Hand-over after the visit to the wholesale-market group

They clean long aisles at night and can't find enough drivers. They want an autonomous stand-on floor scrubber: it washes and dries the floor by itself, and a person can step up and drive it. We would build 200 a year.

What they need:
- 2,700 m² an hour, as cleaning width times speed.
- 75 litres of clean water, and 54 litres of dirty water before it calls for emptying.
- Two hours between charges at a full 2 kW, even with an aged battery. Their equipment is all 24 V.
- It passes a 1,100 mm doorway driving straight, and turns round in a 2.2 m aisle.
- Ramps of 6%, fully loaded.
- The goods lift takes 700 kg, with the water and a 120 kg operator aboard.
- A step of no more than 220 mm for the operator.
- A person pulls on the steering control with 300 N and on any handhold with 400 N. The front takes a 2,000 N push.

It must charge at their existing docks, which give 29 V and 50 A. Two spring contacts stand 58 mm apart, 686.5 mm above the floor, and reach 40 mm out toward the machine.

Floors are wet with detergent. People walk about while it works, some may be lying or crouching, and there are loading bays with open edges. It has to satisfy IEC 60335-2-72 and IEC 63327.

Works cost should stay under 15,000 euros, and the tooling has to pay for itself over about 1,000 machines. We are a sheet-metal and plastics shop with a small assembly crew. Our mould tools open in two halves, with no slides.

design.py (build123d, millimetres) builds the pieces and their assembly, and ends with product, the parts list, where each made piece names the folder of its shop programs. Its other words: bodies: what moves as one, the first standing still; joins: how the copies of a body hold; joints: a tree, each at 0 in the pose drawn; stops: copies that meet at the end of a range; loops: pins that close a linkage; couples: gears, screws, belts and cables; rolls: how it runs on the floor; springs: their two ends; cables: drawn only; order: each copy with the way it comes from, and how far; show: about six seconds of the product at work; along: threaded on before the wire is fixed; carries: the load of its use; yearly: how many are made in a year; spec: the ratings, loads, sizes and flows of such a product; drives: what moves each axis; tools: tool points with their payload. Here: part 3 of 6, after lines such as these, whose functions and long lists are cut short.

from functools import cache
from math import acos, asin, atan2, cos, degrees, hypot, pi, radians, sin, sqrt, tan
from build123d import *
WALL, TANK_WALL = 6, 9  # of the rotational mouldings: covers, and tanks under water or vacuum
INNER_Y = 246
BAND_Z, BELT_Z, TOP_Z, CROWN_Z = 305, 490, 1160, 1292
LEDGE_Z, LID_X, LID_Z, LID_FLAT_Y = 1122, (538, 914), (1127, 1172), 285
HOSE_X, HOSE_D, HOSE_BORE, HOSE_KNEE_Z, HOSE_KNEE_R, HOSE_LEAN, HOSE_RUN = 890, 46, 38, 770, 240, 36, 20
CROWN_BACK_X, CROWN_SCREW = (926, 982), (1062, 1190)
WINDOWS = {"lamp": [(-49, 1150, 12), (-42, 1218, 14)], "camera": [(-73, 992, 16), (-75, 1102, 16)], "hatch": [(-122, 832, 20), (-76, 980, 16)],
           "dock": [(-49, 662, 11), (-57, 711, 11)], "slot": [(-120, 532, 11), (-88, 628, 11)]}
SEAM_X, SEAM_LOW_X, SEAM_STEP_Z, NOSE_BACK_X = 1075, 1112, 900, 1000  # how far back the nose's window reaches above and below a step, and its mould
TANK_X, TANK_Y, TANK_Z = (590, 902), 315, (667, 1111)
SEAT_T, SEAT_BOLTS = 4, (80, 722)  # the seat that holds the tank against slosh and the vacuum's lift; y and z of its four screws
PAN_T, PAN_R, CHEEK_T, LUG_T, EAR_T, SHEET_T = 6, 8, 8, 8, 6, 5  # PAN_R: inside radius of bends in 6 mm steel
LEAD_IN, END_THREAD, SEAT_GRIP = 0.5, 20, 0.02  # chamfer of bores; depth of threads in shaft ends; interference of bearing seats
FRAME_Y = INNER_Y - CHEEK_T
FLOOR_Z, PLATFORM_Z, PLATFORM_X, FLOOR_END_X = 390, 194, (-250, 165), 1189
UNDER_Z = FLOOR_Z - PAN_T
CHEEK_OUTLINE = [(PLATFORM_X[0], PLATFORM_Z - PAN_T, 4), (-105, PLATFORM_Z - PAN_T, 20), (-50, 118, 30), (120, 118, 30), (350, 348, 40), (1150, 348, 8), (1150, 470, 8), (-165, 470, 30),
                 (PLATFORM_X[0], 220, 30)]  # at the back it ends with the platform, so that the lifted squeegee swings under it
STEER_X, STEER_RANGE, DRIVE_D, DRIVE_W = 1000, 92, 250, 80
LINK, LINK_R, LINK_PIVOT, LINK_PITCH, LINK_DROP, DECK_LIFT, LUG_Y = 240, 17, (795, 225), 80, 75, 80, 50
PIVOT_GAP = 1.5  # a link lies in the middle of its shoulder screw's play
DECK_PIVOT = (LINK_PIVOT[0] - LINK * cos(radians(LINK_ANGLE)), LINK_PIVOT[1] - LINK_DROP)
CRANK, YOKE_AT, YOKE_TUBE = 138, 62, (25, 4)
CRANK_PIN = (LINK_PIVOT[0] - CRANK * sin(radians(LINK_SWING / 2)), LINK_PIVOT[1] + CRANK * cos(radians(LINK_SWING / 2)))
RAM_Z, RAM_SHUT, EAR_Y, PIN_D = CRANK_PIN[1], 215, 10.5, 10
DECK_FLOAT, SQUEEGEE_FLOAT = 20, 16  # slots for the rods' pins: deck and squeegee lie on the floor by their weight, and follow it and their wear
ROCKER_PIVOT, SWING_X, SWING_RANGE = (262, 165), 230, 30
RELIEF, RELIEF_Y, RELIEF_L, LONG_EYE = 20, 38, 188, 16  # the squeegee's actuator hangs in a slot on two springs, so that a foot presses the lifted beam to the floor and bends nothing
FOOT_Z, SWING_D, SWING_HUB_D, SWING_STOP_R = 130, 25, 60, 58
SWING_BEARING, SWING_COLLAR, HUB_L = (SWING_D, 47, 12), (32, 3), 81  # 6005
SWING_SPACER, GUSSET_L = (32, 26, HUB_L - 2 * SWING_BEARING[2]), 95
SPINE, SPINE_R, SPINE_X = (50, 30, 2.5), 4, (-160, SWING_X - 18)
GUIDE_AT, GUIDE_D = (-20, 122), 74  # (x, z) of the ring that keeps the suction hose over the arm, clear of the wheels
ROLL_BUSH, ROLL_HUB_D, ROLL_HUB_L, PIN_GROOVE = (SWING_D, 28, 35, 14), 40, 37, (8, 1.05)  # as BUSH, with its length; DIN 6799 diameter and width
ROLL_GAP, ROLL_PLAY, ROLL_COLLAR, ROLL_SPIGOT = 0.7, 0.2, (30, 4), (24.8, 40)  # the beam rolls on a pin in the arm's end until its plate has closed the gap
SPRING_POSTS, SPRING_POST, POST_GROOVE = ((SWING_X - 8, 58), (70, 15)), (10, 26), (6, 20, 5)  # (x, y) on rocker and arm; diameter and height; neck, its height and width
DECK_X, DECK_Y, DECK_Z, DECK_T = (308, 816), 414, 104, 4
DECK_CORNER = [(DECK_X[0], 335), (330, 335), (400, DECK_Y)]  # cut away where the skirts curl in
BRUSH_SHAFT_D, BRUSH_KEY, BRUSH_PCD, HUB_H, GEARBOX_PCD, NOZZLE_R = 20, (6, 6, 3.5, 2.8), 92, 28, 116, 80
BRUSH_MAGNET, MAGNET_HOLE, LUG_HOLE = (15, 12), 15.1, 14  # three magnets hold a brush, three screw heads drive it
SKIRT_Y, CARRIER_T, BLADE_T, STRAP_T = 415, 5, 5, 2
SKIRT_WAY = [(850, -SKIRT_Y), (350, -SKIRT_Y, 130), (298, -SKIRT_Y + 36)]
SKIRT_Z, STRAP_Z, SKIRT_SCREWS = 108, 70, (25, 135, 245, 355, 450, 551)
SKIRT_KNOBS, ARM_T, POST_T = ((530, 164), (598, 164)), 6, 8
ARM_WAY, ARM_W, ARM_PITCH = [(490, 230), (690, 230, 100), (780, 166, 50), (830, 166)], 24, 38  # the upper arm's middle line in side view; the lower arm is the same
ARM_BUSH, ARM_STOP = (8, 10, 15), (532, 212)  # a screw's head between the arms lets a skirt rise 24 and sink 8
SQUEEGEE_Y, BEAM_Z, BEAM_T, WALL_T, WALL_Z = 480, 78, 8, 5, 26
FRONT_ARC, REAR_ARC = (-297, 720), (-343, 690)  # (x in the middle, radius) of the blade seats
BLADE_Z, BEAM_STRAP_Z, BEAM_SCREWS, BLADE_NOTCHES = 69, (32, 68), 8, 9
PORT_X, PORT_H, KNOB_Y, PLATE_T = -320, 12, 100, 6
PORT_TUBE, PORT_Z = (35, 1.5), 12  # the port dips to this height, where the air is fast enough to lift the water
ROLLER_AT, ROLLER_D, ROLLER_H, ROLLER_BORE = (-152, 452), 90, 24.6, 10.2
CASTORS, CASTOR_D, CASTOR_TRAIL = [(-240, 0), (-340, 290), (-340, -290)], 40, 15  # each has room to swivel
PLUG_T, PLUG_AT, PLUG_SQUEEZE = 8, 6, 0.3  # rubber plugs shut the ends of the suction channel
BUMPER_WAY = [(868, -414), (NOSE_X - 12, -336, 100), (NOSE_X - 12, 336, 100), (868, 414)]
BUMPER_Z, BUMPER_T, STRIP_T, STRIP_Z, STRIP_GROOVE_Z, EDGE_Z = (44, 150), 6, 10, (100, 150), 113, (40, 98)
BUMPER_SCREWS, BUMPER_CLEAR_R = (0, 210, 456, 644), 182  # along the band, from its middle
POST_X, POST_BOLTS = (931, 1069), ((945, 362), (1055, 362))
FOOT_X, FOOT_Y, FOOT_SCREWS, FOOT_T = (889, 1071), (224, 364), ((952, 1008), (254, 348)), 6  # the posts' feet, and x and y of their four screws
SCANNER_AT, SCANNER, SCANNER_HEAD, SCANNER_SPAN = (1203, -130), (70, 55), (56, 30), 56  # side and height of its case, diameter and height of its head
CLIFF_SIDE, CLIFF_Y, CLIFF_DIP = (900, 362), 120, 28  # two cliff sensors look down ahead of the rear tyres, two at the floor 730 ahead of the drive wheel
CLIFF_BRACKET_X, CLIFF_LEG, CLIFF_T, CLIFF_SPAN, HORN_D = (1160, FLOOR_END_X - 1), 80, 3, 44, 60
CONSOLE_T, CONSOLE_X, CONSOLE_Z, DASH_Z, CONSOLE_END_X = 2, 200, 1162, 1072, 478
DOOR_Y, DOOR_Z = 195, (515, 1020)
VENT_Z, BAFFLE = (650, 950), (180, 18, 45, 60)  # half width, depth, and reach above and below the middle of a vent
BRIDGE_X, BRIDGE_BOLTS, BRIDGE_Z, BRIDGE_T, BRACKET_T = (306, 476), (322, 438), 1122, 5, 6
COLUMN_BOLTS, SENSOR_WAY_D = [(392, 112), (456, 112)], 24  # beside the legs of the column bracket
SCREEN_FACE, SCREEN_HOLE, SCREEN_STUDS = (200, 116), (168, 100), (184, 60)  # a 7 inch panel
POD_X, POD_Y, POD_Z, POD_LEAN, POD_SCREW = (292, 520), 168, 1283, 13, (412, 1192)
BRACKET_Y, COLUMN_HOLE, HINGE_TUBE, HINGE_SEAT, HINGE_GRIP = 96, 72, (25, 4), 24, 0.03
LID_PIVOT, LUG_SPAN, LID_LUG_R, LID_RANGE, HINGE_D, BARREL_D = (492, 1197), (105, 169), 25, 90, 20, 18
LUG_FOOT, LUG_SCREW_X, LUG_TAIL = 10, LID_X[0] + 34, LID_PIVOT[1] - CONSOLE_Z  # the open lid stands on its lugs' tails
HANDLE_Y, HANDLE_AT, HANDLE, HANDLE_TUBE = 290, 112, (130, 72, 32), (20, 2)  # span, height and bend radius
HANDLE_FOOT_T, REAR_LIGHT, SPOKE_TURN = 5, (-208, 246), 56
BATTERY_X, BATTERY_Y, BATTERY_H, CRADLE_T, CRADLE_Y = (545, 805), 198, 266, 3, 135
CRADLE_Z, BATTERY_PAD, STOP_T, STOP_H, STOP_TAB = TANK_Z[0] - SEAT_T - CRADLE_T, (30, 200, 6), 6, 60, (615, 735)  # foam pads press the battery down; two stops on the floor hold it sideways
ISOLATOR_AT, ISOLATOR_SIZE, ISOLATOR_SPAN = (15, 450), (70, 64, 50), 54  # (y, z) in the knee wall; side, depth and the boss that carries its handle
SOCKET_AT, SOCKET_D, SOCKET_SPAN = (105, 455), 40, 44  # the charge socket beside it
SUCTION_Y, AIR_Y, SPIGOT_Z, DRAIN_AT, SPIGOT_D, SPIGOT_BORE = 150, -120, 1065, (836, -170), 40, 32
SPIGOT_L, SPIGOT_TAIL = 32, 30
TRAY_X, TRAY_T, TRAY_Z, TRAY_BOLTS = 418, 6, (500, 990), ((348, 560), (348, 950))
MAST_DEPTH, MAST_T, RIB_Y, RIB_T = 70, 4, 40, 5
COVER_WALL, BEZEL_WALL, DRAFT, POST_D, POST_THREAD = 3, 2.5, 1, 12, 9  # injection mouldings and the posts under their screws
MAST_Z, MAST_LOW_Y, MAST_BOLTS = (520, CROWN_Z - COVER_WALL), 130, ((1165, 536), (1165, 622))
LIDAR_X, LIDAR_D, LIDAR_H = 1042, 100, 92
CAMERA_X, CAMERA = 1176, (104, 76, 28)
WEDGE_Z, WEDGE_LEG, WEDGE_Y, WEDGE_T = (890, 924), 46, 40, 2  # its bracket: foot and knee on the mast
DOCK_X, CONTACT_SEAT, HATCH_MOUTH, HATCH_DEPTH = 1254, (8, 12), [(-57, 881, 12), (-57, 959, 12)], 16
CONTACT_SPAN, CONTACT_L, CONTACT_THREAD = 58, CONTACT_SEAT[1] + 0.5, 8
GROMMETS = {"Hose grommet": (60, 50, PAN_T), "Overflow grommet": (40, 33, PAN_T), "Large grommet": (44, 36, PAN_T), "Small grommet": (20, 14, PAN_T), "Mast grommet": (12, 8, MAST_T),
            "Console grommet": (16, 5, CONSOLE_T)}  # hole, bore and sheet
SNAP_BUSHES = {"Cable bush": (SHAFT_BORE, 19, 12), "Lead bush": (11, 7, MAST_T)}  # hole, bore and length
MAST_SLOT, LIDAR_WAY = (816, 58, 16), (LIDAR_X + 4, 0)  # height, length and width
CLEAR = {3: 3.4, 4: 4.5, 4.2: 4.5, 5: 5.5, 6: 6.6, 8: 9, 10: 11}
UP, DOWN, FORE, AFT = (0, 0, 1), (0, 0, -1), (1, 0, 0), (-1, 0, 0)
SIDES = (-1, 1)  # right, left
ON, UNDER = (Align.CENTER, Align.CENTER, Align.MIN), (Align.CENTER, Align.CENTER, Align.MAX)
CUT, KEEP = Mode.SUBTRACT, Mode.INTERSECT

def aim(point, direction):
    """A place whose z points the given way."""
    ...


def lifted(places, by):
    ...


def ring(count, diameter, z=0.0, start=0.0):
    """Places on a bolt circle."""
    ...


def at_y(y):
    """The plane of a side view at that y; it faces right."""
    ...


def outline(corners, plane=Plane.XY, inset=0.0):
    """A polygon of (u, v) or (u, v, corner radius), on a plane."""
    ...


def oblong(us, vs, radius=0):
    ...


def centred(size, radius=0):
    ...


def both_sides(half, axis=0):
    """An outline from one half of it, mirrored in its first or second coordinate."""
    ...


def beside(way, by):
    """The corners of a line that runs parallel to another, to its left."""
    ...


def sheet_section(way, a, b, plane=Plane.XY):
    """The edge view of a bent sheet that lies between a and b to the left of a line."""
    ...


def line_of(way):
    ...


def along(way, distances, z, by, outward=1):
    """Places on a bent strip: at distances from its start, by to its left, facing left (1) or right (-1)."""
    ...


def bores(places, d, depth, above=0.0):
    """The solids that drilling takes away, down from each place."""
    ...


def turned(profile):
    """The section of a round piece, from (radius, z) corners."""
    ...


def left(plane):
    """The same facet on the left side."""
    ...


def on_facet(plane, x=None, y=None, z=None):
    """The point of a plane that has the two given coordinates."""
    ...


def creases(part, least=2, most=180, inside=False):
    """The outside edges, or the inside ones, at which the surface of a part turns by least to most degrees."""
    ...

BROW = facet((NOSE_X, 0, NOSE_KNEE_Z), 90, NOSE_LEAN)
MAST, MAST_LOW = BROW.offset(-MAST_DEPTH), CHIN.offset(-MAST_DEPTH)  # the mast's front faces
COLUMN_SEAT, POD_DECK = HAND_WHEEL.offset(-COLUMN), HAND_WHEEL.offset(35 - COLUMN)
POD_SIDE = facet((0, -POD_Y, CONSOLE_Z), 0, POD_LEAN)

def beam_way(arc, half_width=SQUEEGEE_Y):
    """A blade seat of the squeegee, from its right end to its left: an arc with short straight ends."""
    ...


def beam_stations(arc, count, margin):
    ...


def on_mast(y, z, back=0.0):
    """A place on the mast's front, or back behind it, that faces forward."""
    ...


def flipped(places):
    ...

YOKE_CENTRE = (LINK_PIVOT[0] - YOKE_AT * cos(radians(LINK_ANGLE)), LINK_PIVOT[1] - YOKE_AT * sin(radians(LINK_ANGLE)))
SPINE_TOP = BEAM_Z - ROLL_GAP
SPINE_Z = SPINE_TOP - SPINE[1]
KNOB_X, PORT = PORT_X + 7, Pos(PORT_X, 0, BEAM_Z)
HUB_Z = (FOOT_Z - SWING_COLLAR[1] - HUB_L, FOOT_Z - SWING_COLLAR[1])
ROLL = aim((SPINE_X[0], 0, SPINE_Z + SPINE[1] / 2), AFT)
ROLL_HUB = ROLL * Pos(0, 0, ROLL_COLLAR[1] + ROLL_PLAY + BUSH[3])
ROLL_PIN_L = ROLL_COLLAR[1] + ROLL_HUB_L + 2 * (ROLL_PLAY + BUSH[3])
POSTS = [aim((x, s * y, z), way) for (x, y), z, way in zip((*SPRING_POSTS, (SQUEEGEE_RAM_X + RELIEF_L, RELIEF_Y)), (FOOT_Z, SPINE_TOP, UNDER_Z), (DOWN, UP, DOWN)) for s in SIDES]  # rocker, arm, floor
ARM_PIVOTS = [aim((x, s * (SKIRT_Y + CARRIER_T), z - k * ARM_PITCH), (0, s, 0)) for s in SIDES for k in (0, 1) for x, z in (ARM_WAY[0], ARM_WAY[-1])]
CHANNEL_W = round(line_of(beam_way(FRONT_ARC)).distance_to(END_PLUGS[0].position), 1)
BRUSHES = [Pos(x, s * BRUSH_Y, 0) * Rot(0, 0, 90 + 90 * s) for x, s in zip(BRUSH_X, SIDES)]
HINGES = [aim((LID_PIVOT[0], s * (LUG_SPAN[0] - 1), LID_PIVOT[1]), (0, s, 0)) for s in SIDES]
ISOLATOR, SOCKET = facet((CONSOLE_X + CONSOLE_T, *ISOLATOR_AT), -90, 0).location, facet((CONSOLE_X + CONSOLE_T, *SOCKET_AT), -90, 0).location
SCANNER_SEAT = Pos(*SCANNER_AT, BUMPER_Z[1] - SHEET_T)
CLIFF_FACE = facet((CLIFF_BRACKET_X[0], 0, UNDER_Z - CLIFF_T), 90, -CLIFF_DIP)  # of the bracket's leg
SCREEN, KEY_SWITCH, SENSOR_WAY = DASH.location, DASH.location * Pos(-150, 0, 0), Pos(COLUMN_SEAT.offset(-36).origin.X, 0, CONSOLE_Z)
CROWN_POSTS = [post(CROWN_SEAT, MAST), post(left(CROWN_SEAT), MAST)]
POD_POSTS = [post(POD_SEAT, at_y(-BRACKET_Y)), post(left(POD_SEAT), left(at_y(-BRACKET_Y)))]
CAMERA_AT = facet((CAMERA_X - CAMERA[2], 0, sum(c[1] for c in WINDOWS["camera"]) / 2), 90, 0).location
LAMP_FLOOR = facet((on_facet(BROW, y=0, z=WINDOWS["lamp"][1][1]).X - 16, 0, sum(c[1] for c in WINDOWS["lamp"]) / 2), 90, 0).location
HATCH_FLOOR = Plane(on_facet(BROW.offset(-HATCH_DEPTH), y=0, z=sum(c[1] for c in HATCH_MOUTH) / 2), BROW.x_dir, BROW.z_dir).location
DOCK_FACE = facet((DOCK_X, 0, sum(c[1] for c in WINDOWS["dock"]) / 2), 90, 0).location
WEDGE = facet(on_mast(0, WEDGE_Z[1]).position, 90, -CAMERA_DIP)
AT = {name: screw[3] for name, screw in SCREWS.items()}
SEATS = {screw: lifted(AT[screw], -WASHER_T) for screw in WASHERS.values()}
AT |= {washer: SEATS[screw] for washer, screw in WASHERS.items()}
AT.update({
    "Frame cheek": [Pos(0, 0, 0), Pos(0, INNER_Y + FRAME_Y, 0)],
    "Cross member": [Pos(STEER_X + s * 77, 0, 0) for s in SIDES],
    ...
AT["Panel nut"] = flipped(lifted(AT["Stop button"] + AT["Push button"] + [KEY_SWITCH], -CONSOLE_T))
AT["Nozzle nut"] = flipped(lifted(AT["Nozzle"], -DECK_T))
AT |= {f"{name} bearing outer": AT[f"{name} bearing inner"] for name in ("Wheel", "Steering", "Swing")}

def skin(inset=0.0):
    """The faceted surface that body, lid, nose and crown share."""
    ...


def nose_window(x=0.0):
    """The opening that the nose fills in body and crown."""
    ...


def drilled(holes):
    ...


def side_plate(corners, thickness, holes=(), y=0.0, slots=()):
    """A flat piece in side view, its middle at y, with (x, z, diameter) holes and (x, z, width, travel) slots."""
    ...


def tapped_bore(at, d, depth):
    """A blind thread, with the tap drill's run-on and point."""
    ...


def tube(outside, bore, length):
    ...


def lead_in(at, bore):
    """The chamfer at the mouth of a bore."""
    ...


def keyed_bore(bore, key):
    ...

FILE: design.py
def lever(a, radius_a, b, radius_b):
    """The outline of a lug with round ends."""
    run = Vector(*b) - Vector(*a)
    slant = degrees(acos((radius_a - radius_b) / run.length))
    ways = [run.normalized().rotate(Axis.Z, s * slant) for s in SIDES]
    with BuildSketch() as shape:
        with BuildLine():
            for centre, radius, out in ((Vector(*a), radius_a, -1), (Vector(*b), radius_b, 1)):
                ThreePointArc(centre + ways[0] * radius, centre + run.normalized() * radius * out, centre + ways[1] * radius)
            for way in ways:
                Line(Vector(*a) + way * radius_a, Vector(*b) + way * radius_b)
        make_face()
    return shape.sketch


def float_slot(pin, length):
    """In side view; the pin of an actuator's rod lies at its front end."""
    with BuildSketch() as slot:
        with Locations((pin[0] - length / 2, pin[1])):
            SlotCenterToCenter(length, PIN_D + 0.3)
    return slot.sketch


@cache
def make_yoke_crank():
    (x, z), (u, v) = CRANK_PIN, YOKE_CENTRE
    with BuildPart() as crank:
        with BuildSketch(Plane.XZ):
            add(outline([(u - 32, v - 24, 22), (u + 20, v - 24, 22), (x + 18, z + 15, 12), (x - DECK_FLOAT - 14, z + 15, 12)]))
            add(float_slot(CRANK_PIN, DECK_FLOAT), mode=CUT)
            with Locations(YOKE_CENTRE):
                Circle(YOKE_TUBE[0] / 2 + 0.15, mode=CUT)
        extrude(amount=EAR_T / 2, both=True)
    return crank.part


def clevis_pin_profile():
    """The corners of head and shank, and the two sides of the groove."""
    grip = 2 * (EAR_Y + EAR_T) + 0.5
    return [(7.5, 3), (8, 2.5), (8, 0)], [(PIN_D / 2, 0), (PIN_D / 2, -grip - 3.5), (PIN_D / 2 - 1, -grip - 4.5)], (-grip - PIN_GROOVE[1], -grip)


@cache
def make_clevis_pin():
    head, shank, groove = clevis_pin_profile()
    with BuildPart() as pin:
        revolve(turned([(0, head[0][1]), *head, *shank, (0, shank[-1][1])]), Axis.Z)
        revolve(turned(oblong((PIN_GROOVE[0] / 2, PIN_D), groove)), Axis.Z, mode=CUT)
    return pin.part


def relief_pin_profile():
    """From its middle out: the corners of an end, and the two sides of the grooves for clip and spring."""
    end, ear, width = RELIEF_Y + 6, EAR_Y + EAR_T + 0.25, POST_GROOVE[2]
    return [(PIN_D / 2 - 1, end), (PIN_D / 2, end - 1)], (ear, ear + PIN_GROOVE[1]), (RELIEF_Y - width / 2, RELIEF_Y + width / 2)


@cache
def make_relief_pin():
    """The rear pin of the squeegee's actuator; the springs hold it at the front of the ears' slots."""
    end, clip, spring = relief_pin_profile()
    with BuildPart() as pin:
        revolve(turned([(0, 0), (0, end[0][1]), *end, (PIN_D / 2, 0)]), Axis.Z)
        for neck, groove in ((PIN_GROOVE[0], clip), (POST_GROOVE[0], spring)):
            revolve(turned(oblong((neck / 2, PIN_D), groove)), Axis.Z, mode=CUT)
        mirror(about=Plane.XY)
    return pin.part


@cache
def make_rocker_shaft():
    half = LUG_Y - PIVOT_GAP
    with BuildPart() as shaft:
        Cylinder(YOKE_TUBE[0] / 2, 2 * half)
        add([tapped_bore(aim((0, 0, s * half), (0, 0, s)), 10, END_THREAD) for s in SIDES], mode=CUT)
    return shaft.part


@cache
def make_rocker_plate():
    x, z = ROCKER_PIVOT
    foot, back = FOOT_Z + LUG_T, x - SQUEEGEE_FLOAT - 14
    with BuildPart() as plate:
        with BuildSketch(Plane.XZ):
            add(outline([(SWING_X - 30, foot), (x + 22, foot), (x + 22, z + 20, 40), (x + 14, RAM_Z + 15, 13), (back, RAM_Z + 15, 13), (back, RAM_Z - 14, 15), (x - 14, RAM_Z - 34, 20),
                         (x - 24, z + 20, 40), (SWING_X - 30, foot + 14, 10)]))
            add(float_slot((x, RAM_Z), SQUEEGEE_FLOAT), mode=CUT)
            with Locations(ROCKER_PIVOT):
                Circle(YOKE_TUBE[0] / 2 + 0.15, mode=CUT)
        extrude(amount=EAR_T / 2, both=True)
    return plate.part


@cache
def make_rocker_foot():
    with BuildPart() as foot:
        extrude(outline(both_sides([(SWING_X - 56, -44, 12), (SWING_X - 24, -70, 20), (SWING_X - 3, -70, 14), (ROCKER_PIVOT[0] + 26, -28, 10)], 1), Plane.XY.offset(FOOT_Z)), LUG_T)
        add(bores([Pos(SWING_X, 0, FOOT_Z + LUG_T)], SWING_D + 0.3, LUG_T) + bores(AT["Swing stop"], 8, LUG_T) + bores(POSTS[:2], POST_GROOVE[0] + 0.2, LUG_T), mode=CUT)
    return foot.part


def swing_pin_profile():
    """The corners of the journal and of the end that is welded into the foot, each from its end to the collar."""
    low, top, r, collar = HUB_Z[0] + 0.3, FOOT_Z + LUG_T, SWING_D / 2, SWING_COLLAR[0] / 2
    return [(r - 1, low), (r, low + 1), (r, HUB_Z[1]), (collar, HUB_Z[1])], [(r - 2, top), (r, top - 2), (r, FOOT_Z), (collar, FOOT_Z)]


@cache
def make_swing_pin():
    journal, stub = swing_pin_profile()
    low, top = journal[0][1], stub[0][1]
    with BuildPart() as pin:
        revolve(turned([(0, low), *journal, *stub[::-1], (0, top)]), Axis.Z)
        add(tapped_bore(aim((0, 0, low), DOWN), 8, END_THREAD), mode=CUT)
    return pin.part


def swing_hub_bore():
    """One of its two bearing seats, from the mouth to the shoulder."""
    seat, deep = (SWING_BEARING[1] - SEAT_GRIP) / 2, SWING_BEARING[2]
    return [(seat + LEAD_IN, 0), (seat, LEAD_IN), (seat, deep), (seat - 2.5, deep)]


@cache
def make_swing_hub():
    """Swings the arm on two ball bearings, far enough apart to carry the lifted beam with next to no friction."""
    seat = swing_hub_bore()
    with BuildPart() as hub:
        revolve(turned([(SWING_HUB_D / 2, 0), *seat, *[(r, HUB_L - z) for r, z in seat[::-1]], (SWING_HUB_D / 2, HUB_L)]), Axis.Z)
    return hub.part


@cache
def make_swing_spacer():
    return tube(*SWING_SPACER)


@cache
def make_arm_gusset():
    """Ties the arm to the top of its hub, and meets the swing's stops."""
    front, top = SWING_X - SWING_HUB_D / 2, HUB_Z[1]
    return side_plate([(front - GUSSET_L, SPINE_TOP), (front, SPINE_TOP), (front, top), (SWING_X - SWING_STOP_R - 8, top, 5), (front - GUSSET_L, SPINE_TOP + 6)], PLATE_T)


@cache
def make_hose_guide():
    (x, z), r = GUIDE_AT, GUIDE_D / 2
    with BuildPart() as guide:
        with BuildSketch(Plane.YZ.offset(x)):
            add(outline(oblong((-16, 16), (SPINE_TOP, z))))
            with Locations((0, z)):
                Circle(r)
                Circle(GROMMETS["Hose grommet"][0] / 2, mode=CUT)
        extrude(amount=PLATE_T / 2, both=True)
    return guide.part


@cache
def make_roll_hub():
    """Rolls the beam on the arm."""
    with BuildPart() as hub:
        add(tube(ROLL_HUB_D, ROLL_BUSH[1], ROLL_HUB_L))
        add([lead_in(at, ROLL_BUSH[1]) for at in (Pos(0, 0, ROLL_HUB_L), Rot(180, 0, 0))], mode=CUT)
    return hub.part


def roll_pin_profile():
    """The corners of the journal and of the spigot that is welded into the arm, each from its end to the collar."""
    (collar, width), (spigot, length), r = ROLL_COLLAR, ROLL_SPIGOT, SWING_D / 2
    return [(r - 1, ROLL_PIN_L), (r, ROLL_PIN_L - 1), (r, width), (collar / 2, width)], [(spigot / 2 - 1, -length), (spigot / 2, 1 - length), (spigot / 2, 0), (collar / 2, 0)]


@cache
def make_roll_pin():
    journal, spigot = roll_pin_profile()
    with BuildPart() as pin:
        revolve(turned([(0, ROLL_PIN_L), *journal, *spigot[::-1], (0, -ROLL_SPIGOT[1])]), Axis.Z)
        add(tapped_bore(Pos(0, 0, ROLL_PIN_L), 8, END_THREAD), mode=CUT)
    return pin.part


def spring_post_profile():
    """The corners of its head and of its pilot, and the two sides of the groove."""
    (d, height), (neck, z, width) = SPRING_POST, POST_GROOVE
    return [(d / 2 - 1, height), (d / 2, height - 1)], [(neck / 2, -SPINE[2]), (neck / 2, 0), (d / 2, 0)], (z - width / 2, z + width / 2)


@cache
def make_spring_post():
    head, pilot, groove = spring_post_profile()
    with BuildPart() as peg:
        revolve(turned([(0, head[0][1]), *head, *pilot[::-1], (0, pilot[0][1])]), Axis.Z)
        revolve(turned(oblong((POST_GROOVE[0] / 2, SPRING_POST[0]), groove)), Axis.Z, mode=CUT)
    return peg.part


@cache
def make_squeegee_arm():
    w, h, wall = SPINE
    with BuildPart() as arm:
        with BuildSketch(Plane.YZ.offset(SPINE_X[0])):
            with Locations((0, SPINE_Z + h / 2)):
                RectangleRounded(w, h, SPINE_R)
                RectangleRounded(w - 2 * wall, h - 2 * wall, SPINE_R - wall, mode=CUT)
        extrude(amount=SPINE_X[1] - SPINE_X[0])
        add(bores([Pos(SWING_X, 0, SPINE_TOP)], SWING_HUB_D, h) + bores(POSTS[2:4], POST_GROOVE[0] + 0.2, wall + 1), mode=CUT)
    return arm.part


@cache
def make_arm_plate():
    """The beam slides out of its open slots when the knobs are eased or it strikes something; the middle one clears a castor's nut. It lies over the arm, and the roll hub in a window that lets the bushes in."""
    bed, hub_x = sqrt((ROLL_HUB_D / 2) ** 2 - (ROLL.position.Z - BEAM_Z) ** 2) + 0.1, ROLL_HUB.position.X
    with BuildPart() as plate:
        extrude(outline(both_sides([(PORT_X + 225, -36, 8), (PORT_X + 90, -44, 20), (PORT_X + 42, -KNOB_Y - 28, 20), (KNOB_X - 22, -KNOB_Y - 28, 8), (KNOB_X - 22, -KNOB_Y + 34, 8), (PORT_X + 42, -28, 14)], 1),
                        Plane.XY.offset(BEAM_Z)), PLATE_T)
        with BuildSketch(Plane.XY.offset(BEAM_Z)):
            with Locations(*[(KNOB_X - 20, s * KNOB_Y) for s in SIDES]):
                SlotCenterToCenter(40, CLEAR[8])
            with Locations((CASTORS[0][0] - 20, 0)):
                SlotCenterToCenter(40, 22)
            add(outline(oblong((hub_x - ROLL_HUB_L - 18, hub_x + 18), (-bed, bed), 2)))
        extrude(amount=PLATE_T, mode=CUT)
    return plate.part


# ================================================================ brush deck
@cache
def make_deck_plate():
    way = [(DECK_X[0], 48), (DECK_X[0], DECK_Z, 5 + DECK_T), (DECK_X[1], DECK_Z, 5 + DECK_T), (DECK_X[1], 48)]
    with BuildPart() as deck:
        extrude(sheet_section(way, 0, -DECK_T, Plane.XZ), DECK_Y, both=True)
        for s in SIDES:
            extrude(outline([(x, s * y) for x, y in [*DECK_CORNER, (DECK_X[0], DECK_Y)]]), DECK_Z, dir=UP, mode=CUT)
        add(bores(lifted(BRUSHES, DECK_Z), 60.3, DECK_T) + bores(AT["Nozzle"], 12.5, DECK_T), mode=CUT)
        add(bores(AT["Gearbox screw"], CLEAR[8], DECK_T) + bores(AT["Valve screw"], 4, 2 * DECK_T), mode=CUT)
    return deck.part


@cache
def make_deck_lug():
    x, z = DECK_PIVOT
    return side_plate([(x - 70, DECK_Z), (x + 70, DECK_Z), (x + 70, DECK_Z + 10), (x + 22, z, 30), (x + 18, z + LINK_PITCH + 18, 16), (x - 18, z + LINK_PITCH + 18, 16), (x - 22, z, 30), (x - 70, DECK_Z + 10)], LUG_T,
                      [(x, z, 10), (x, z + LINK_PITCH, 10)])


@cache
def make_skirt_post():
    (a, z), (b, _) = SKIRT_KNOBS
    return side_plate([(a - 40, DECK_Z), (b + 40, DECK_Z), (b + 22, z + 20, 14), (a - 22, z + 20, 14)], POST_T, [(x, z, 8) for x, z in SKIRT_KNOBS])


def hub_profile():
    return [(BRUSH_PCD / 2 + 14, 0), (BRUSH_PCD / 2 + 14, 12), (22, 12), (22, HUB_H - 1), (21, HUB_H)]


@cache
def make_brush_hub():
    with BuildPart() as hub:
        revolve(turned([(0, 0), *hub_profile(), (0, HUB_H)]), Axis.Z)
        extrude(keyed_bore(BRUSH_SHAFT_D, BRUSH_KEY), HUB_H, mode=CUT)
        add(lead_in(Pos(0, 0, HUB_H), BRUSH_SHAFT_D), mode=CUT)
        add(bores(ring(3, BRUSH_PCD, 12, 60), 8, 12) + bores(ring(3, BRUSH_PCD, 12), MAGNET_HOLE, 12), mode=CUT)
    return hub.part


def skirt_strip(a, b, low, high, hole):
    """One layer of the right side skirt."""
    with BuildPart() as strip:
        extrude(sheet_section(SKIRT_WAY, a, b, Plane.XY.offset(low)), high - low)
        add(bores(AT["Right skirt screw"], hole, 12, 1), mode=CUT)
    return strip.part


@cache
def make_right_carrier():
    with BuildPart() as carrier:
        add(skirt_strip(0, CARRIER_T, STRAP_Z - 4, SKIRT_Z + 10, 5))
        nose = SKIRT_WAY[0][0]
        extrude(outline([(nose, SKIRT_Z), (nose, SKIRT_Z + 72, 8), (nose - 55, SKIRT_Z + 72, 20), (nose - 150, SKIRT_Z)], at_y(-SKIRT_Y)), CARRIER_T)
        add(bores(ARM_PIVOTS[1:4:2], 6, CARRIER_T), mode=CUT)
    return carrier.part


@cache
def make_right_skirt():
    return skirt_strip(CARRIER_T, CARRIER_T + BLADE_T, 0, SKIRT_Z, CLEAR[5])


@cache
def make_right_strap():
    return skirt_strip(CARRIER_T + BLADE_T, CARRIER_T + BLADE_T + STRAP_T, STRAP_Z, SKIRT_Z, CLEAR[5])


def mirrored(part):
    with BuildPart() as other:
        add(part)
        mirror(about=Plane.XZ, mode=Mode.REPLACE)
    return other.part


@cache
def make_left_carrier():
    return mirrored(make_right_carrier())


@cache
def make_left_skirt():
    return mirrored(make_right_skirt())


@cache
def make_left_strap():
    return mirrored(make_right_strap())


@cache
def make_skirt_bracket():
    """Carries the rear ends of a skirt's two arms; it comes off the deck with the two knobs."""
    (a, z), (b, _), (x, top) = *SKIRT_KNOBS, ARM_WAY[0]
    holes = [(x, top - k * ARM_PITCH, 6) for k in (0, 1)] + [(*ARM_STOP, 6)] + [(*knob, CLEAR[8]) for knob in SKIRT_KNOBS]
    return side_plate([(x - 18, top + 16, 10), (x - 18, z + 6, 12), (a - 20, z - 16, 12), (b + 22, z - 16, 12), (b + 22, z + 16, 12), (a + 16, top - 4, 12), (x + 14, top + 16, 12)], ARM_T, holes)


@cache
def make_skirt_arm():
    """Two of them make a parallel link, on which a skirt lies on the floor by its own weight while the deck sinks with the brushes' wear."""
    with BuildPart() as arm:
        with BuildSketch(Plane.XZ):
            add(sheet_section(ARM_WAY, -ARM_W / 2, ARM_W / 2))
            with Locations(ARM_WAY[0], ARM_WAY[-1]):
                Circle(ARM_W / 2)
                Circle(ARM_BUSH[1] / 2, mode=CUT)
        extrude(amount=ARM_T / 2, both=True)
    return arm.part


# ================================================================ squeegee
def beam_strip(arc, a, b, low, high, hole):
    """One layer along the front or the rear of the squeegee."""
    screws = AT["Front blade screw" if arc == FRONT_ARC else "Rear blade screw"]
    with BuildPart() as strip:
        extrude(sheet_section(beam_way(arc), a, b, Plane.XY.offset(low)), high - low)
        add(bores(screws, hole, 13, 1), mode=CUT)
    return strip.part


@cache
def make_beam_top():
    with BuildPart() as top:
        with BuildSketch(Plane.XY.offset(BEAM_Z - BEAM_T)):
            add(outline(beside(beam_way(FRONT_ARC), -BLADE_T) + beside(beam_way(REAR_ARC), BLADE_T)[::-1]))
            for x, y in CASTORS:
                centre = Vector(REAR_ARC[0] + REAR_ARC[1], 0)
                add(lever((x, y), 18, tuple(centre + (Vector(x, y) - centre).normalized() * (REAR_ARC[1] - 19))[:2], 20))
            with Locations(*[(ROLLER_AT[0], s * ROLLER_AT[1]) for s in SIDES]):
                Circle(22)
            for points, d in ((CASTORS + [(KNOB_X, s * KNOB_Y) for s in SIDES] + [(ROLLER_AT[0], s * ROLLER_AT[1]) for s in SIDES], 8), ([(PORT_X, 0)], PORT_TUBE[0] + 0.3)):
                with Locations(*points):
                    Circle(d / 2, mode=CUT)
        extrude(amount=BEAM_T)
    return top.part


@cache
def make_front_wall():
    return beam_strip(FRONT_ARC, 0, WALL_T, WALL_Z, BEAM_Z - BEAM_T, 5)


@cache
def make_rear_wall():
    return beam_strip(REAR_ARC, -WALL_T, 0, WALL_Z, BEAM_Z - BEAM_T, 5)


@cache
def make_front_blade():
    """Its notches let the water into the suction channel. Both blades are drawn straight, though at work their lips trail"""
    with BuildPart() as blade:
        add(beam_strip(FRONT_ARC, -BLADE_T, 0, 0, BLADE_Z, CLEAR[5]))
        for at in along(beam_way(FRONT_ARC), beam_stations(FRONT_ARC, BLADE_NOTCHES, 100), 0, 0):
            with Locations(Plane(at.position, x_dir=Plane(at).z_dir)):
                Box(20, 6, 14, align=ON, mode=CUT)
    return blade.part


@cache
def make_rear_blade():
    return beam_strip(REAR_ARC, 0, BLADE_T, 0, BLADE_Z, CLEAR[5])


@cache
def make_end_plug():
    """Shuts an end of the suction channel, between the walls and, below them, between the blades; x runs across from the rear seat."""
    a, b, top = -PLUG_SQUEEZE, CHANNEL_W + PLUG_SQUEEZE, BEAM_Z - BEAM_T
    return side_plate([(a, 0), (b, 0), (b, WALL_Z), (b - WALL_T, WALL_Z), (b - WALL_T, top), (a + WALL_T, top), (a + WALL_T, WALL_Z), (a, WALL_Z)], PLUG_T)


@cache
def make_front_strap():
    return beam_strip(FRONT_ARC, -BLADE_T - STRAP_T, -BLADE_T, *BEAM_STRAP_Z, CLEAR[5])


@cache
def make_rear_strap():
    return beam_strip(REAR_ARC, BLADE_T, BLADE_T + STRAP_T, *BEAM_STRAP_Z, CLEAR[5])


@cache
def make_suction_port():
    return tube(PORT_TUBE[0], PORT_TUBE[0] - 2 * PORT_TUBE[1], BEAM_Z + PORT_H - PORT_Z)


def roller_profile():
    return [(ROLLER_D / 2 - 3, 0), (ROLLER_D / 2, 3), (ROLLER_D / 2, ROLLER_H - 3), (ROLLER_D / 2 - 3, ROLLER_H)]


@cache
def make_end_roller():
    with BuildPart() as roller:
        revolve(turned([(ROLLER_BORE / 2, 0), *roller_profile(), (ROLLER_BORE / 2, ROLLER_H)]), Axis.Z)
    return roller.part


# ================================================================ bumper
@cache
def make_bumper_band():
    with BuildPart() as band:
        extrude(sheet_section(BUMPER_WAY, 0, BUMPER_T, Plane.XY.offset(BUMPER_Z[0])), BUMPER_Z[1] - SHEET_T - BUMPER_Z[0])
        add(bores(AT["Bumper screw"], 6, STRIP_T + BUMPER_T + 1) + bores(AT["Lead bush"][2:3], SNAP_BUSHES["Lead bush"][0], BUMPER_T), mode=CUT)
    return band.part


@cache
def make_bumper_plate():
    """Open in the middle, where the wheel drive swings."""
    with BuildPart() as plate:
        with BuildSketch(Plane.XY.offset(BUMPER_Z[1] - SHEET_T)):
            add(outline(BUMPER_WAY))
            add(outline(oblong((800, STEER_X + BUMPER_CLEAR_R + 8), (-BUMPER_CLEAR_R, BUMPER_CLEAR_R), 150)), mode=CUT)
            for s in SIDES:
                add(outline([(1072, s * 214, 14), (1150, s * 180, 30), (1205, s * 180, 16), (1205, s * 306, 30), (1072, s * 334, 14)]), mode=CUT)
        extrude(amount=SHEET_T)
        add(bores(AT["Cliff screw"][4:8], 4, 4 + SHEET_T) + bores(AT["Foot screw"], CLEAR[8], FOOT_T + SHEET_T), mode=CUT)
        add(bores([SCANNER_SEAT * Pos(0, 0, SHEET_T)], SCANNER_HEAD[0] + 2, SHEET_T) + bores(AT["Scanner screw"], CLEAR[4], SHEET_T), mode=CUT)
    return plate.part


@cache
def make_bumper_post():
    low, top = BUMPER_Z[1] + FOOT_T, UNDER_Z - 8
    return side_plate([(FOOT_X[0] + 8, low), (POST_X[1] - 6, low), (POST_X[1], 260), (POST_X[1], top, 5), (POST_X[0], top, 5), (POST_X[0], 260, 60)], CHEEK_T, [(x, z, CLEAR[10]) for x, z in POST_BOLTS])


@cache
def make_post_foot():
    """Welded under a post; the bumper is bolted to it, and can be changed when it is bent."""
    (back, front), (inner, outer), (xs, ys) = FOOT_X, FOOT_Y, FOOT_SCREWS
    with BuildPart() as foot:
        with BuildSketch():
            add(outline([(back, inner, 5), (front, inner, 5), (front, ys[0], 20), (xs[1] + 16, outer, 12), (xs[0] - 16, outer, 12), (back, ys[0], 20)]))
            with Locations(*[(x, y) for x in xs for y in ys]):
                Circle(CLEAR[8] / 2, mode=CUT)
        extrude(amount=FOOT_T / 2, both=True)
    return foot.part


@cache
def make_bumper_strip():
    """A rubber profile with a broad bead under the screws' heads and a narrow one below it."""
    (low, top), groove, way = STRIP_Z, STRIP_GROOVE_Z, line_of(BUMPER_WAY)
    section = [(0, low), (STRIP_T, low, 4), (STRIP_T, groove - 2, 3), (STRIP_T - 4, groove, 0.5), (STRIP_T, groove + 2, 3), (STRIP_T, top, 9), (0, top)]
    with BuildPart() as strip:
        sweep(outline(section, Plane(way @ 0, x_dir=(way % 0).cross(Vector(UP)), z_dir=-(way % 0))), path=way)
        add(bores(AT["Bumper screw"], CLEAR[6], STRIP_T + 1, 1), mode=CUT)
    return strip.part


# ================================================================ sheet work behind the covers
@cache
def make_cradle():
    """Two of them hold the battery down and carry the recovery tank."""
    a, top, r = (BATTERY_X[0] - BATTERY_X[1]) / 2 - 1, CRADLE_Z, 4
    way = [(a - 38, FLOOR_Z), (a, FLOOR_Z, r + CRADLE_T), (a, top, r), (a + 110, top)]
    with BuildPart() as cradle:
        extrude(sheet_section(way, 0, CRADLE_T, Plane.XZ), CRADLE_Y, both=True)
        extrude(outline(oblong((-CRADLE_Y + 50, CRADLE_Y - 50), (FLOOR_Z + 50, top - 50), 20), Plane.YZ), 2 * a, mode=CUT)
        add(bores([AT["Cradle"][0].inverse() * at for at in AT["Cradle screw"][:2]], CLEAR[6], CRADLE_T), mode=CUT)
    return cradle.part


@cache
def make_tank_seat():
    """Welded across both cradles. The recovery tank stands between its cheeks and is screwed to them; a driver reaches the front cradle's screws through it."""
    (back, front), low, top = TANK_X, TANK_Z[0], SEAT_BOLTS[1] + 16
    with BuildPart() as seat:
        extrude(sheet_section([(back, top), (back, low, 5), (front, low, 5), (front, top)], 0, -SEAT_T, Plane.XZ), CRADLE_Y - 5, both=True)
        extrude(outline(oblong((back + 70, front - 130), (50 - CRADLE_Y, CRADLE_Y - 50), 20), Plane.XY.offset(low)), SEAT_T, dir=DOWN, mode=CUT)
        add(bores(AT["Seat screw"], CLEAR[8], SEAT_T) + bores(AT["Cradle screw"][2:], 16, 0, low), mode=CUT)
    return seat.part


@cache
def make_cliff_bracket():
    """Under the floor's front edge; it aims two cliff sensors and the horn through the gap between band and bumper."""
    knee, tip = CLIFF_FACE.origin, CLIFF_FACE.from_local_coords((0, -CLIFF_LEG))
    with BuildPart() as bracket:
        extrude(sheet_section([(CLIFF_BRACKET_X[1], knee.Z), (knee.X, knee.Z, 4), (tip.X, tip.Z)], 0, -CLIFF_T, Plane.XZ), CLIFF_Y + CLIFF_SPAN / 2 + 8, both=True)
        add(bores(AT["Cliff bracket screw"], CLEAR[5], CLIFF_T) + bores(AT["Cliff screw"][:4] + AT["Cliff screw"][8:], 4, 4 + CLIFF_T), mode=CUT)
    return bracket.part


@cache
def make_electrics_tray():
    way = [(TRAY_BOLTS[0][0] - 14, -INNER_Y), (TRAY_X + TRAY_T, -INNER_Y, 10 + TRAY_T)]
    with BuildPart() as tray:
        extrude(sheet_section(both_sides(way, 1), 0, TRAY_T, Plane.XY.offset(TRAY_Z[0])), TRAY_Z[1] - TRAY_Z[0])
        add(bores(AT["Tray screw"], CLEAR[8], TRAY_T) + bores(AT["Unit screw"], 5, 3 + TRAY_T) + bores(lifted(AT["Board standoff"], TRAY_T), 4.2, TRAY_T), mode=CUT)
    return tray.part

@cache
def make_console():
    """The operator's knee wall, dash and top."""
    r = 3
    way = [(CONSOLE_X - 26, FLOOR_Z + CONSOLE_T), (CONSOLE_X, FLOOR_Z + CONSOLE_T, r), (CONSOLE_X, DASH_Z, r + CONSOLE_T), (CONSOLE_X + CONSOLE_Z - DASH_Z, CONSOLE_Z, r + CONSOLE_T), (CONSOLE_END_X, CONSOLE_Z)]
    with BuildPart() as console:
        extrude(sheet_section(way, 0, -CONSOLE_T, Plane.XZ), INNER_Y - 1, both=True)
        for s in SIDES:  # it passes between the frame's cheeks, and above them closes the gap between the tanks
            extrude(outline(oblong((s * (FRAME_Y - 1), s * INNER_Y), (FLOOR_Z, CHEEK_OUTLINE[6][1] + 2)), Plane.YZ), CONSOLE_X + 10, dir=FORE, mode=CUT)
        extrude(outline(oblong((-DOOR_Y, DOOR_Y), DOOR_Z, 12), Plane.YZ.offset(CONSOLE_X)), CONSOLE_T, mode=CUT)
        extrude(outline(centred(SCREEN_HOLE, 3), Plane(SCREEN)), -CONSOLE_T, mode=CUT)
        add(bores(AT["Stop button"] + AT["Push button"] + [KEY_SWITCH], 22.3, CONSOLE_T) + bores([SENSOR_WAY], GROMMETS["Console grommet"][0], CONSOLE_T) + bores(AT["Screen nut"], CLEAR[4], CONSOLE_T), mode=CUT)
        add(bores(AT["Console screw"] + AT["Isolator screw"], CLEAR[5], CONSOLE_T) + bores(AT["Door screw"], 6.4, 2 * CONSOLE_T), mode=CUT)
        add(bores(lifted([ISOLATOR], CONSOLE_T), ISOLATOR_SIZE[2] + 0.5, CONSOLE_T) + bores(lifted([SOCKET], CONSOLE_T), SOCKET_D + 0.5, CONSOLE_T), mode=CUT)
    return console.part


@cache
def make_console_bridge():
    """Spans the side tanks under the console's top, and takes the operator's pull on the hand wheel."""
    top = CONSOLE_Z - CONSOLE_T
    way = [(-INNER_Y, BRIDGE_Z - 14), (-INNER_Y, top, 6 + BRIDGE_T)]
    with BuildPart() as bridge:
        extrude(sheet_section(both_sides(way), 0, -BRIDGE_T, Plane.YZ.offset(BRIDGE_X[0])), BRIDGE_X[1] - BRIDGE_X[0], dir=FORE)
        add(bores(AT["Bridge screw"], CLEAR[8], BRIDGE_T) + bores(AT["Console screw"][:-2], 5, CONSOLE_T + BRIDGE_T), mode=CUT)
        add(bores([SENSOR_WAY], SENSOR_WAY_D, CONSOLE_T + BRIDGE_T) + bores(AT["Stop button"][1:], 36, CONSOLE_T + BRIDGE_T), mode=CUT)
    return bridge.part


@cache
def make_door():
    with BuildPart() as door:
        with BuildSketch(Plane.YZ.offset(CONSOLE_X - CONSOLE_T)):
            add(outline(oblong((-DOOR_Y - 26, DOOR_Y + 26), (DOOR_Z[0] - 15, DOOR_Z[1] + 15), 10)))
            with Locations(*[(0, z) for z in VENT_Z]):
                with GridLocations(110, 14, 3, 5):
                    SlotOverall(90, 5, mode=CUT)
        extrude(amount=CONSOLE_T)
        add(bores(AT["Door screw"], CLEAR[5], CONSOLE_T), mode=CUT)
    return door.part


@cache
def make_door_baffle():
    """Hangs behind a vent: spray runs down it, and the air goes round."""
    y, depth, above, below = BAFFLE
    way = [(CONSOLE_X, above), (CONSOLE_X + depth, above, 3 + CONSOLE_T), (CONSOLE_X + depth, -below)]
    with BuildPart() as baffle:
        extrude(sheet_section(way, 0, -CONSOLE_T, Plane.XZ), y, both=True)
    return baffle.part


@cache
def make_column_bracket():
    """Carries the steering sensor and, in its legs, the tube of the lid's hinges."""
    way = [(-BRACKET_Y, -140), (-BRACKET_Y, 0, PAN_R + BRACKET_T)]
    across = Plane(COLUMN_SEAT.origin, x_dir=COLUMN_SEAT.x_dir, z_dir=-COLUMN_SEAT.y_dir)
    seat = [COLUMN_SEAT.from_local_coords((0, v, w)) for v, w in ((-44, -14), (-44, 1), (44, 1), (44, -14))]
    x, z = LID_PIVOT
    side = [(p.X, p.Z) for p in seat] + [(x + 20, z + 18, 16), (x + 20, z - 18, 16), (CONSOLE_END_X - 6, CONSOLE_Z), (seat[0].X, CONSOLE_Z)]
    with BuildPart() as bracket:
        extrude(sheet_section(both_sides(way), 0, -BRACKET_T, across), 100, both=True)
        extrude(outline(side, Plane.XZ), BRACKET_Y + 1, both=True, mode=KEEP)
        add(bores([COLUMN_SEAT.location], 56.5, BRACKET_T) + bores(AT["Column screw"], 6, 6 + BRACKET_T) + bores(HINGES, HINGE_TUBE[0] + 0.3, 20), mode=CUT)
    return bracket.part


@cache
def make_hinge_tube():
    end = BRACKET_Y + 2
    with BuildPart() as piece:
        add(Pos(0, 0, -end) * tube(HINGE_TUBE[0], HINGE_TUBE[0] - 2 * HINGE_TUBE[1], 2 * end))
        mouths = [aim((0, 0, s * end), (0, 0, s)) for s in SIDES]
        add(bores(mouths, BARREL_D, HINGE_SEAT) + [lead_in(at, BARREL_D) for at in mouths], mode=CUT)
    return piece.part


def mitred_post(length, mitre):
    with BuildPart() as piece:
        Cylinder(POST_D / 2, length + POST_D, align=UNDER)
        split(bisect_by=Plane((0, 0, -length), z_dir=(-tan(radians(mitre)), 0, 1)))
        add(tapped_bore(Pos(), 5, POST_THREAD), mode=CUT)
    return piece.part


@cache
def make_pod_post():
    return mitred_post(*POD_POSTS[0][1:])


@cache
def make_crown_post():
    return mitred_post(*CROWN_POSTS[0][1:])


@cache
def make_mast():
    """Carries the sensors, the nose and the lidar."""
    knee, head = on_facet(MAST, x=MAST_LOW.origin.X, y=0), on_facet(MAST, y=0, z=MAST_Z[1] - MAST_T)
    way = [(knee.X, MAST_Z[0]), (knee.X, knee.Z, 5 + MAST_T), (head.X, head.Z, 5), (LIDAR_X + 24, head.Z)]
    flanks = [(MAST_LOW_Y, 70), (190, 140, 20), (190, 205, 20), (94, 390, 60), (92, 558, 3), (118, 558, 5), (118, 592, 10), (44, 640, 20), (44, 760), (220, 760)]  # (y, distance up the brow)
    with BuildPart() as mast:
        extrude(sheet_section(way, 0, MAST_T, Plane.XZ), 190, both=True)
        for s in SIDES:
            extrude(outline([(s * c[0], *c[1:]) for c in [(MAST_LOW_Y, -200), *flanks, (220, -200)]], MAST), 100, both=True, mode=CUT)
        add(bores(flipped(AT["Lidar screw"]), 9, MAST_T) + bores(AT["Standoff screw"], CLEAR[6], MAST_T), mode=CUT)
        add(bores(AT["Wedge screw"], 4, WEDGE_T + MAST_T) + bores(AT["Computer screw"], 4, 3 + MAST_T), mode=CUT)
        add(bores(AT["Bezel screw"], 4, BEZEL_WALL + MAST_T) + bores(flipped(AT["Slot lidar screw"]), 7, MAST_T), mode=CUT)
        add(bores(AT["Mast grommet"], GROMMETS["Mast grommet"][0], MAST_T) + bores(AT["Lead bush"][3:], SNAP_BUSHES["Lead bush"][0], MAST_T), mode=CUT)
        with BuildSketch(*map(Plane, AT["Slot grommet"])):
            SlotOverall(*MAST_SLOT[1:])
        extrude(amount=-MAST_T, mode=CUT)
    return mast.part


@cache
def make_mast_rib():
    back, low = MAST.offset(-MAST_T), MAST_LOW.origin.X - MAST_T
    knee, head = on_facet(back, x=low, y=0), on_facet(back, y=0, z=MAST_Z[1] - 60)
    return side_plate([(low, MAST_Z[0]), (low, knee.Z, 8), (head.X, head.Z), (head.X - 14, head.Z - 4, 5), (low - 56, knee.Z - 10, 80), (low - 42, MAST_Z[0], 8)], RIB_T,
                      [(x, z, CLEAR[8]) for x, z in MAST_BOLTS])


@cache
def make_camera_wedge():
    """Aims the low camera down at the floor."""
    foot, knee, tip = on_mast(0, WEDGE_Z[0]).position, WEDGE.origin, WEDGE.from_local_coords((0, WEDGE_LEG))
    way = [(foot.X, foot.Z), (knee.X, knee.Z, 3 + WEDGE_T), (tip.X, tip.Z)]
    with BuildPart() as wedge:
        extrude(sheet_section(way, 0, -WEDGE_T, Plane.XZ), WEDGE_Y, both=True)
        add(bores(AT["Wedge screw"] + AT["Low camera screw"], CLEAR[4], WEDGE_T), mode=CUT)
    return wedge.part


def spigot_profile(tail):
    inner, outer = HOSE_BORE / 2 + 0.05, SPIGOT_D / 2
    return [(inner - 1, -tail), (inner, 3 - tail), (inner, 0), (25, 0), (25, 4), (outer, 4), (outer, SPIGOT_L - 4), (outer - 2, SPIGOT_L)]


def spigot(tail):
    with BuildPart() as piece:
        revolve(turned([(SPIGOT_BORE / 2, -tail), *spigot_profile(tail), (SPIGOT_BORE / 2, SPIGOT_L)]), Axis.Z)
    return piece.part


@cache
def make_tank_spigot():
    """Its tail carries the basket or the float cage."""
    return spigot(SPIGOT_TAIL)


@cache
def make_drain_spigot():
    """Ends flush with the tank's floor."""
    return spigot(TANK_WALL)


# ================================================================ handles and dock contacts
@cache
def make_handle():
    span, height, radius = HANDLE
    with BuildPart() as handle:
        with BuildLine(Plane.XZ) as way:
            FilletPolyline((-span / 2, 0), (-span / 2, height), (span / 2, height), (span / 2, 0), radius=radius)
        with BuildSketch():
            with Locations((-span / 2, 0)):
                Circle(HANDLE_TUBE[0] / 2)
                Circle(HANDLE_TUBE[0] / 2 - HANDLE_TUBE[1], mode=CUT)
        sweep(path=way.wire())
    return handle.part


@cache
def make_handle_foot():
    with BuildPart() as foot:
        with BuildSketch():
            SlotCenterToCenter(HANDLE[0], HANDLE_TUBE[0] + 10)
            for span, d in ((70, CLEAR[8]), (HANDLE[0], 5)):
                with GridLocations(span, 0, 2, 1):
                    Circle(d / 2, mode=CUT)
        extrude(amount=HANDLE_FOOT_T)
    return foot.part


def contact_profile():
    r = CONTACT_SEAT[0] / 2 - 0.05
    return [(5.5, 2), (6, 1.5), (6, 0)], [(r, 0), (r, 0.5 - CONTACT_L), (r - 0.5, -CONTACT_L)]


@cache
def make_charge_contact():
    """Glued in, to seal it; the washer under its lead's screw keeps it in the block."""
    head, shank = contact_profile()
    with BuildPart() as contact:
        revolve(turned([(0, head[0][1]), *head, *shank, (0, shank[-1][1])]), Axis.Z)
        add(tapped_bore(aim((0, 0, -CONTACT_L), DOWN), 5, CONTACT_THREAD), mode=CUT)
    return contact.part


# ================================================================ injection-moulded covers and bezels
def crown_form(inset=0.0):
    with BuildPart() as form:
        add(skin(inset))
        back = [(CROWN_BACK_X[0], TOP_Z - 20), (1200, TOP_Z - 20), (1200, CROWN_Z), (CROWN_BACK_X[1], CROWN_Z, 20)]
        extrude(outline(back, Plane.XZ, inset), 400, both=True, mode=KEEP)
        fillet([e for e in creases(form.part) if e.center().Z > TOP_Z], 8 - inset)
        split(bisect_by=Plane.XY.offset(TOP_Z + 1 - inset))
    return form.part


def crown_moulding():
    with BuildPart() as crown:
        add(crown_form())
        add(crown_form(COVER_WALL), mode=CUT)
        extrude(nose_window(SEAM_X - 30), 120, mode=CUT)
        add(bores(AT["Lidar screw"], CLEAR[5], COVER_WALL) + bores([Pos(*LIDAR_WAY, CROWN_Z)], 10, COVER_WALL), mode=CUT)
    return crown.part


def crown_holes():
    return [(AT["Crown screw"], CLEAR[5], COVER_WALL + 3)]


@cache
def make_crown():
    with BuildPart() as crown:
        add(crown_moulding())
        add(drilled(crown_holes()), mode=CUT)
    return crown.part


def pod_form(inset=0.0):
    low, lean = CONSOLE_Z - 20, tan(radians(DRAFT))
    rear, front = on_facet(POD_DECK, x=POD_X[0] + 12, y=0), on_facet(POD_DECK, y=0, z=POD_Z)
    side = [(POD_X[0], low), (POD_X[1], low), (POD_X[1] - 2, CONSOLE_Z + 55, 30), (POD_X[1] - 38, POD_Z, 12), (front.X, POD_Z, 30), (rear.X, rear.Z, 14)]
    with BuildPart() as form:
        extrude(outline(side, Plane.XZ, inset), POD_Y + 20, both=True)
        for plane in (POD_SIDE, left(POD_SIDE)):
            split(bisect_by=plane.offset(-inset), keep=Keep.BOTTOM)
        fillet([e for e in creases(form.part) if e.center().Z > CONSOLE_Z], 9 - inset)
        for s in SIDES:
            notch = oblong((LID_PIVOT[0] - LUG_TAIL - 10, 600), (s * (LUG_SPAN[0] - 2 + 20 * lean), s * 300), 2)
            extrude(outline(notch, Plane.XY.offset(low), -inset), POD_Z - low + 5, taper=-DRAFT, mode=CUT)
        split(bisect_by=Plane.XY.offset(CONSOLE_Z - inset))
    return form.part


def pod_moulding():
    (x, z), r = LID_PIVOT, HINGE_D / 2 + 1.5
    over_hinge = [(x - r - 1, CONSOLE_Z), (x + r + 1, CONSOLE_Z), (x + r, z + r, r - 1), (x - r, z + r, r - 1)]
    with BuildPart() as pod:
        add(pod_form())
        add(pod_form(COVER_WALL), mode=CUT)
        extrude(outline(over_hinge, Plane.XZ), LUG_SPAN[0], both=True, mode=CUT)
        with Locations((POD_DECK.origin.X, 0, CONSOLE_Z)):
            Cone(COLUMN_HOLE / 2 + 1.5, COLUMN_HOLE / 2 - 1.5, 3 / tan(radians(DRAFT)), align=ON, mode=CUT)
    return pod.part


def pod_holes():
    return [(AT["Pod screw"], CLEAR[5], COVER_WALL + 3)]


@cache
def make_console_pod():
    """Covers the steering sensor; the lid hinges in its two notches, and it lifts off over the hinges. The notches run up to its top, where the open lid's lugs stand"""
    with BuildPart() as pod:
        add(pod_moulding())
        add(drilled(pod_holes()), mode=CUT)
    return pod.part


def lug_section():
    (x, z), foot, toe = LID_PIVOT, LID_Z[1] + LUG_FOOT, LUG_SCREW_X + 12
    return [(x - 16, LID_Z[1], 22), (toe, LID_Z[1], 1), (toe, foot, 2), (LUG_SCREW_X - 12, foot, 3),
            (LID_X[0] + 10, z + LID_LUG_R, 14), (x - LUG_TAIL, z + LID_LUG_R, 6), (x - LUG_TAIL, z + 8, 10)]


def lug_screws():
    return [Pos(0, sum(LUG_SPAN) / 2, 0) * at for at in SEATS["Lug screw"][:2]]


@cache
def make_lid_lug():
    """Sawn from an extrusion."""
    with BuildPart() as lug:
        with BuildSketch(Plane.XZ):
            add(outline(lug_section()))
            with Locations(LID_PIVOT):
                Circle(HINGE_D / 2, mode=CUT)
        extrude(amount=(LUG_SPAN[1] - LUG_SPAN[0]) / 2, both=True)
        add(bores(lug_screws(), CLEAR[8], LUG_FOOT), mode=CUT)
    return lug.part


def drafted(corners, x, inset, sense=1):
    """A prism along x that has this outline at x, and narrows forward (1) or backward (-1) by the draft."""
    with BuildPart() as prism:
        extrude(outline(corners, Plane.YZ.offset(x - sense * 100), inset - 100 * tan(radians(DRAFT))), sense * 200, taper=DRAFT)
    return prism.part


CAMERA_MOUTH = [(-CAMERA[0] / 2 - 0.5, CAMERA_AT.position.Z + s * (CAMERA[1] / 2 + 0.5), 10.5) for s in SIDES]
# Front, radius of its edges, and the pocket in it: outline, inset and floor
BEZELS = {"lamp": (BROW, 0, (WINDOWS["lamp"], BEZEL_WALL + 1, LAMP_FLOOR)), "camera": (Plane(CAMERA_AT).offset(CAMERA[2]), 5, (CAMERA_MOUTH, 0, CAMERA_AT)),
          "hatch": (BROW, 3, (HATCH_MOUTH, 0, HATCH_FLOOR)), "dock": (Plane(DOCK_FACE), 4, None)}
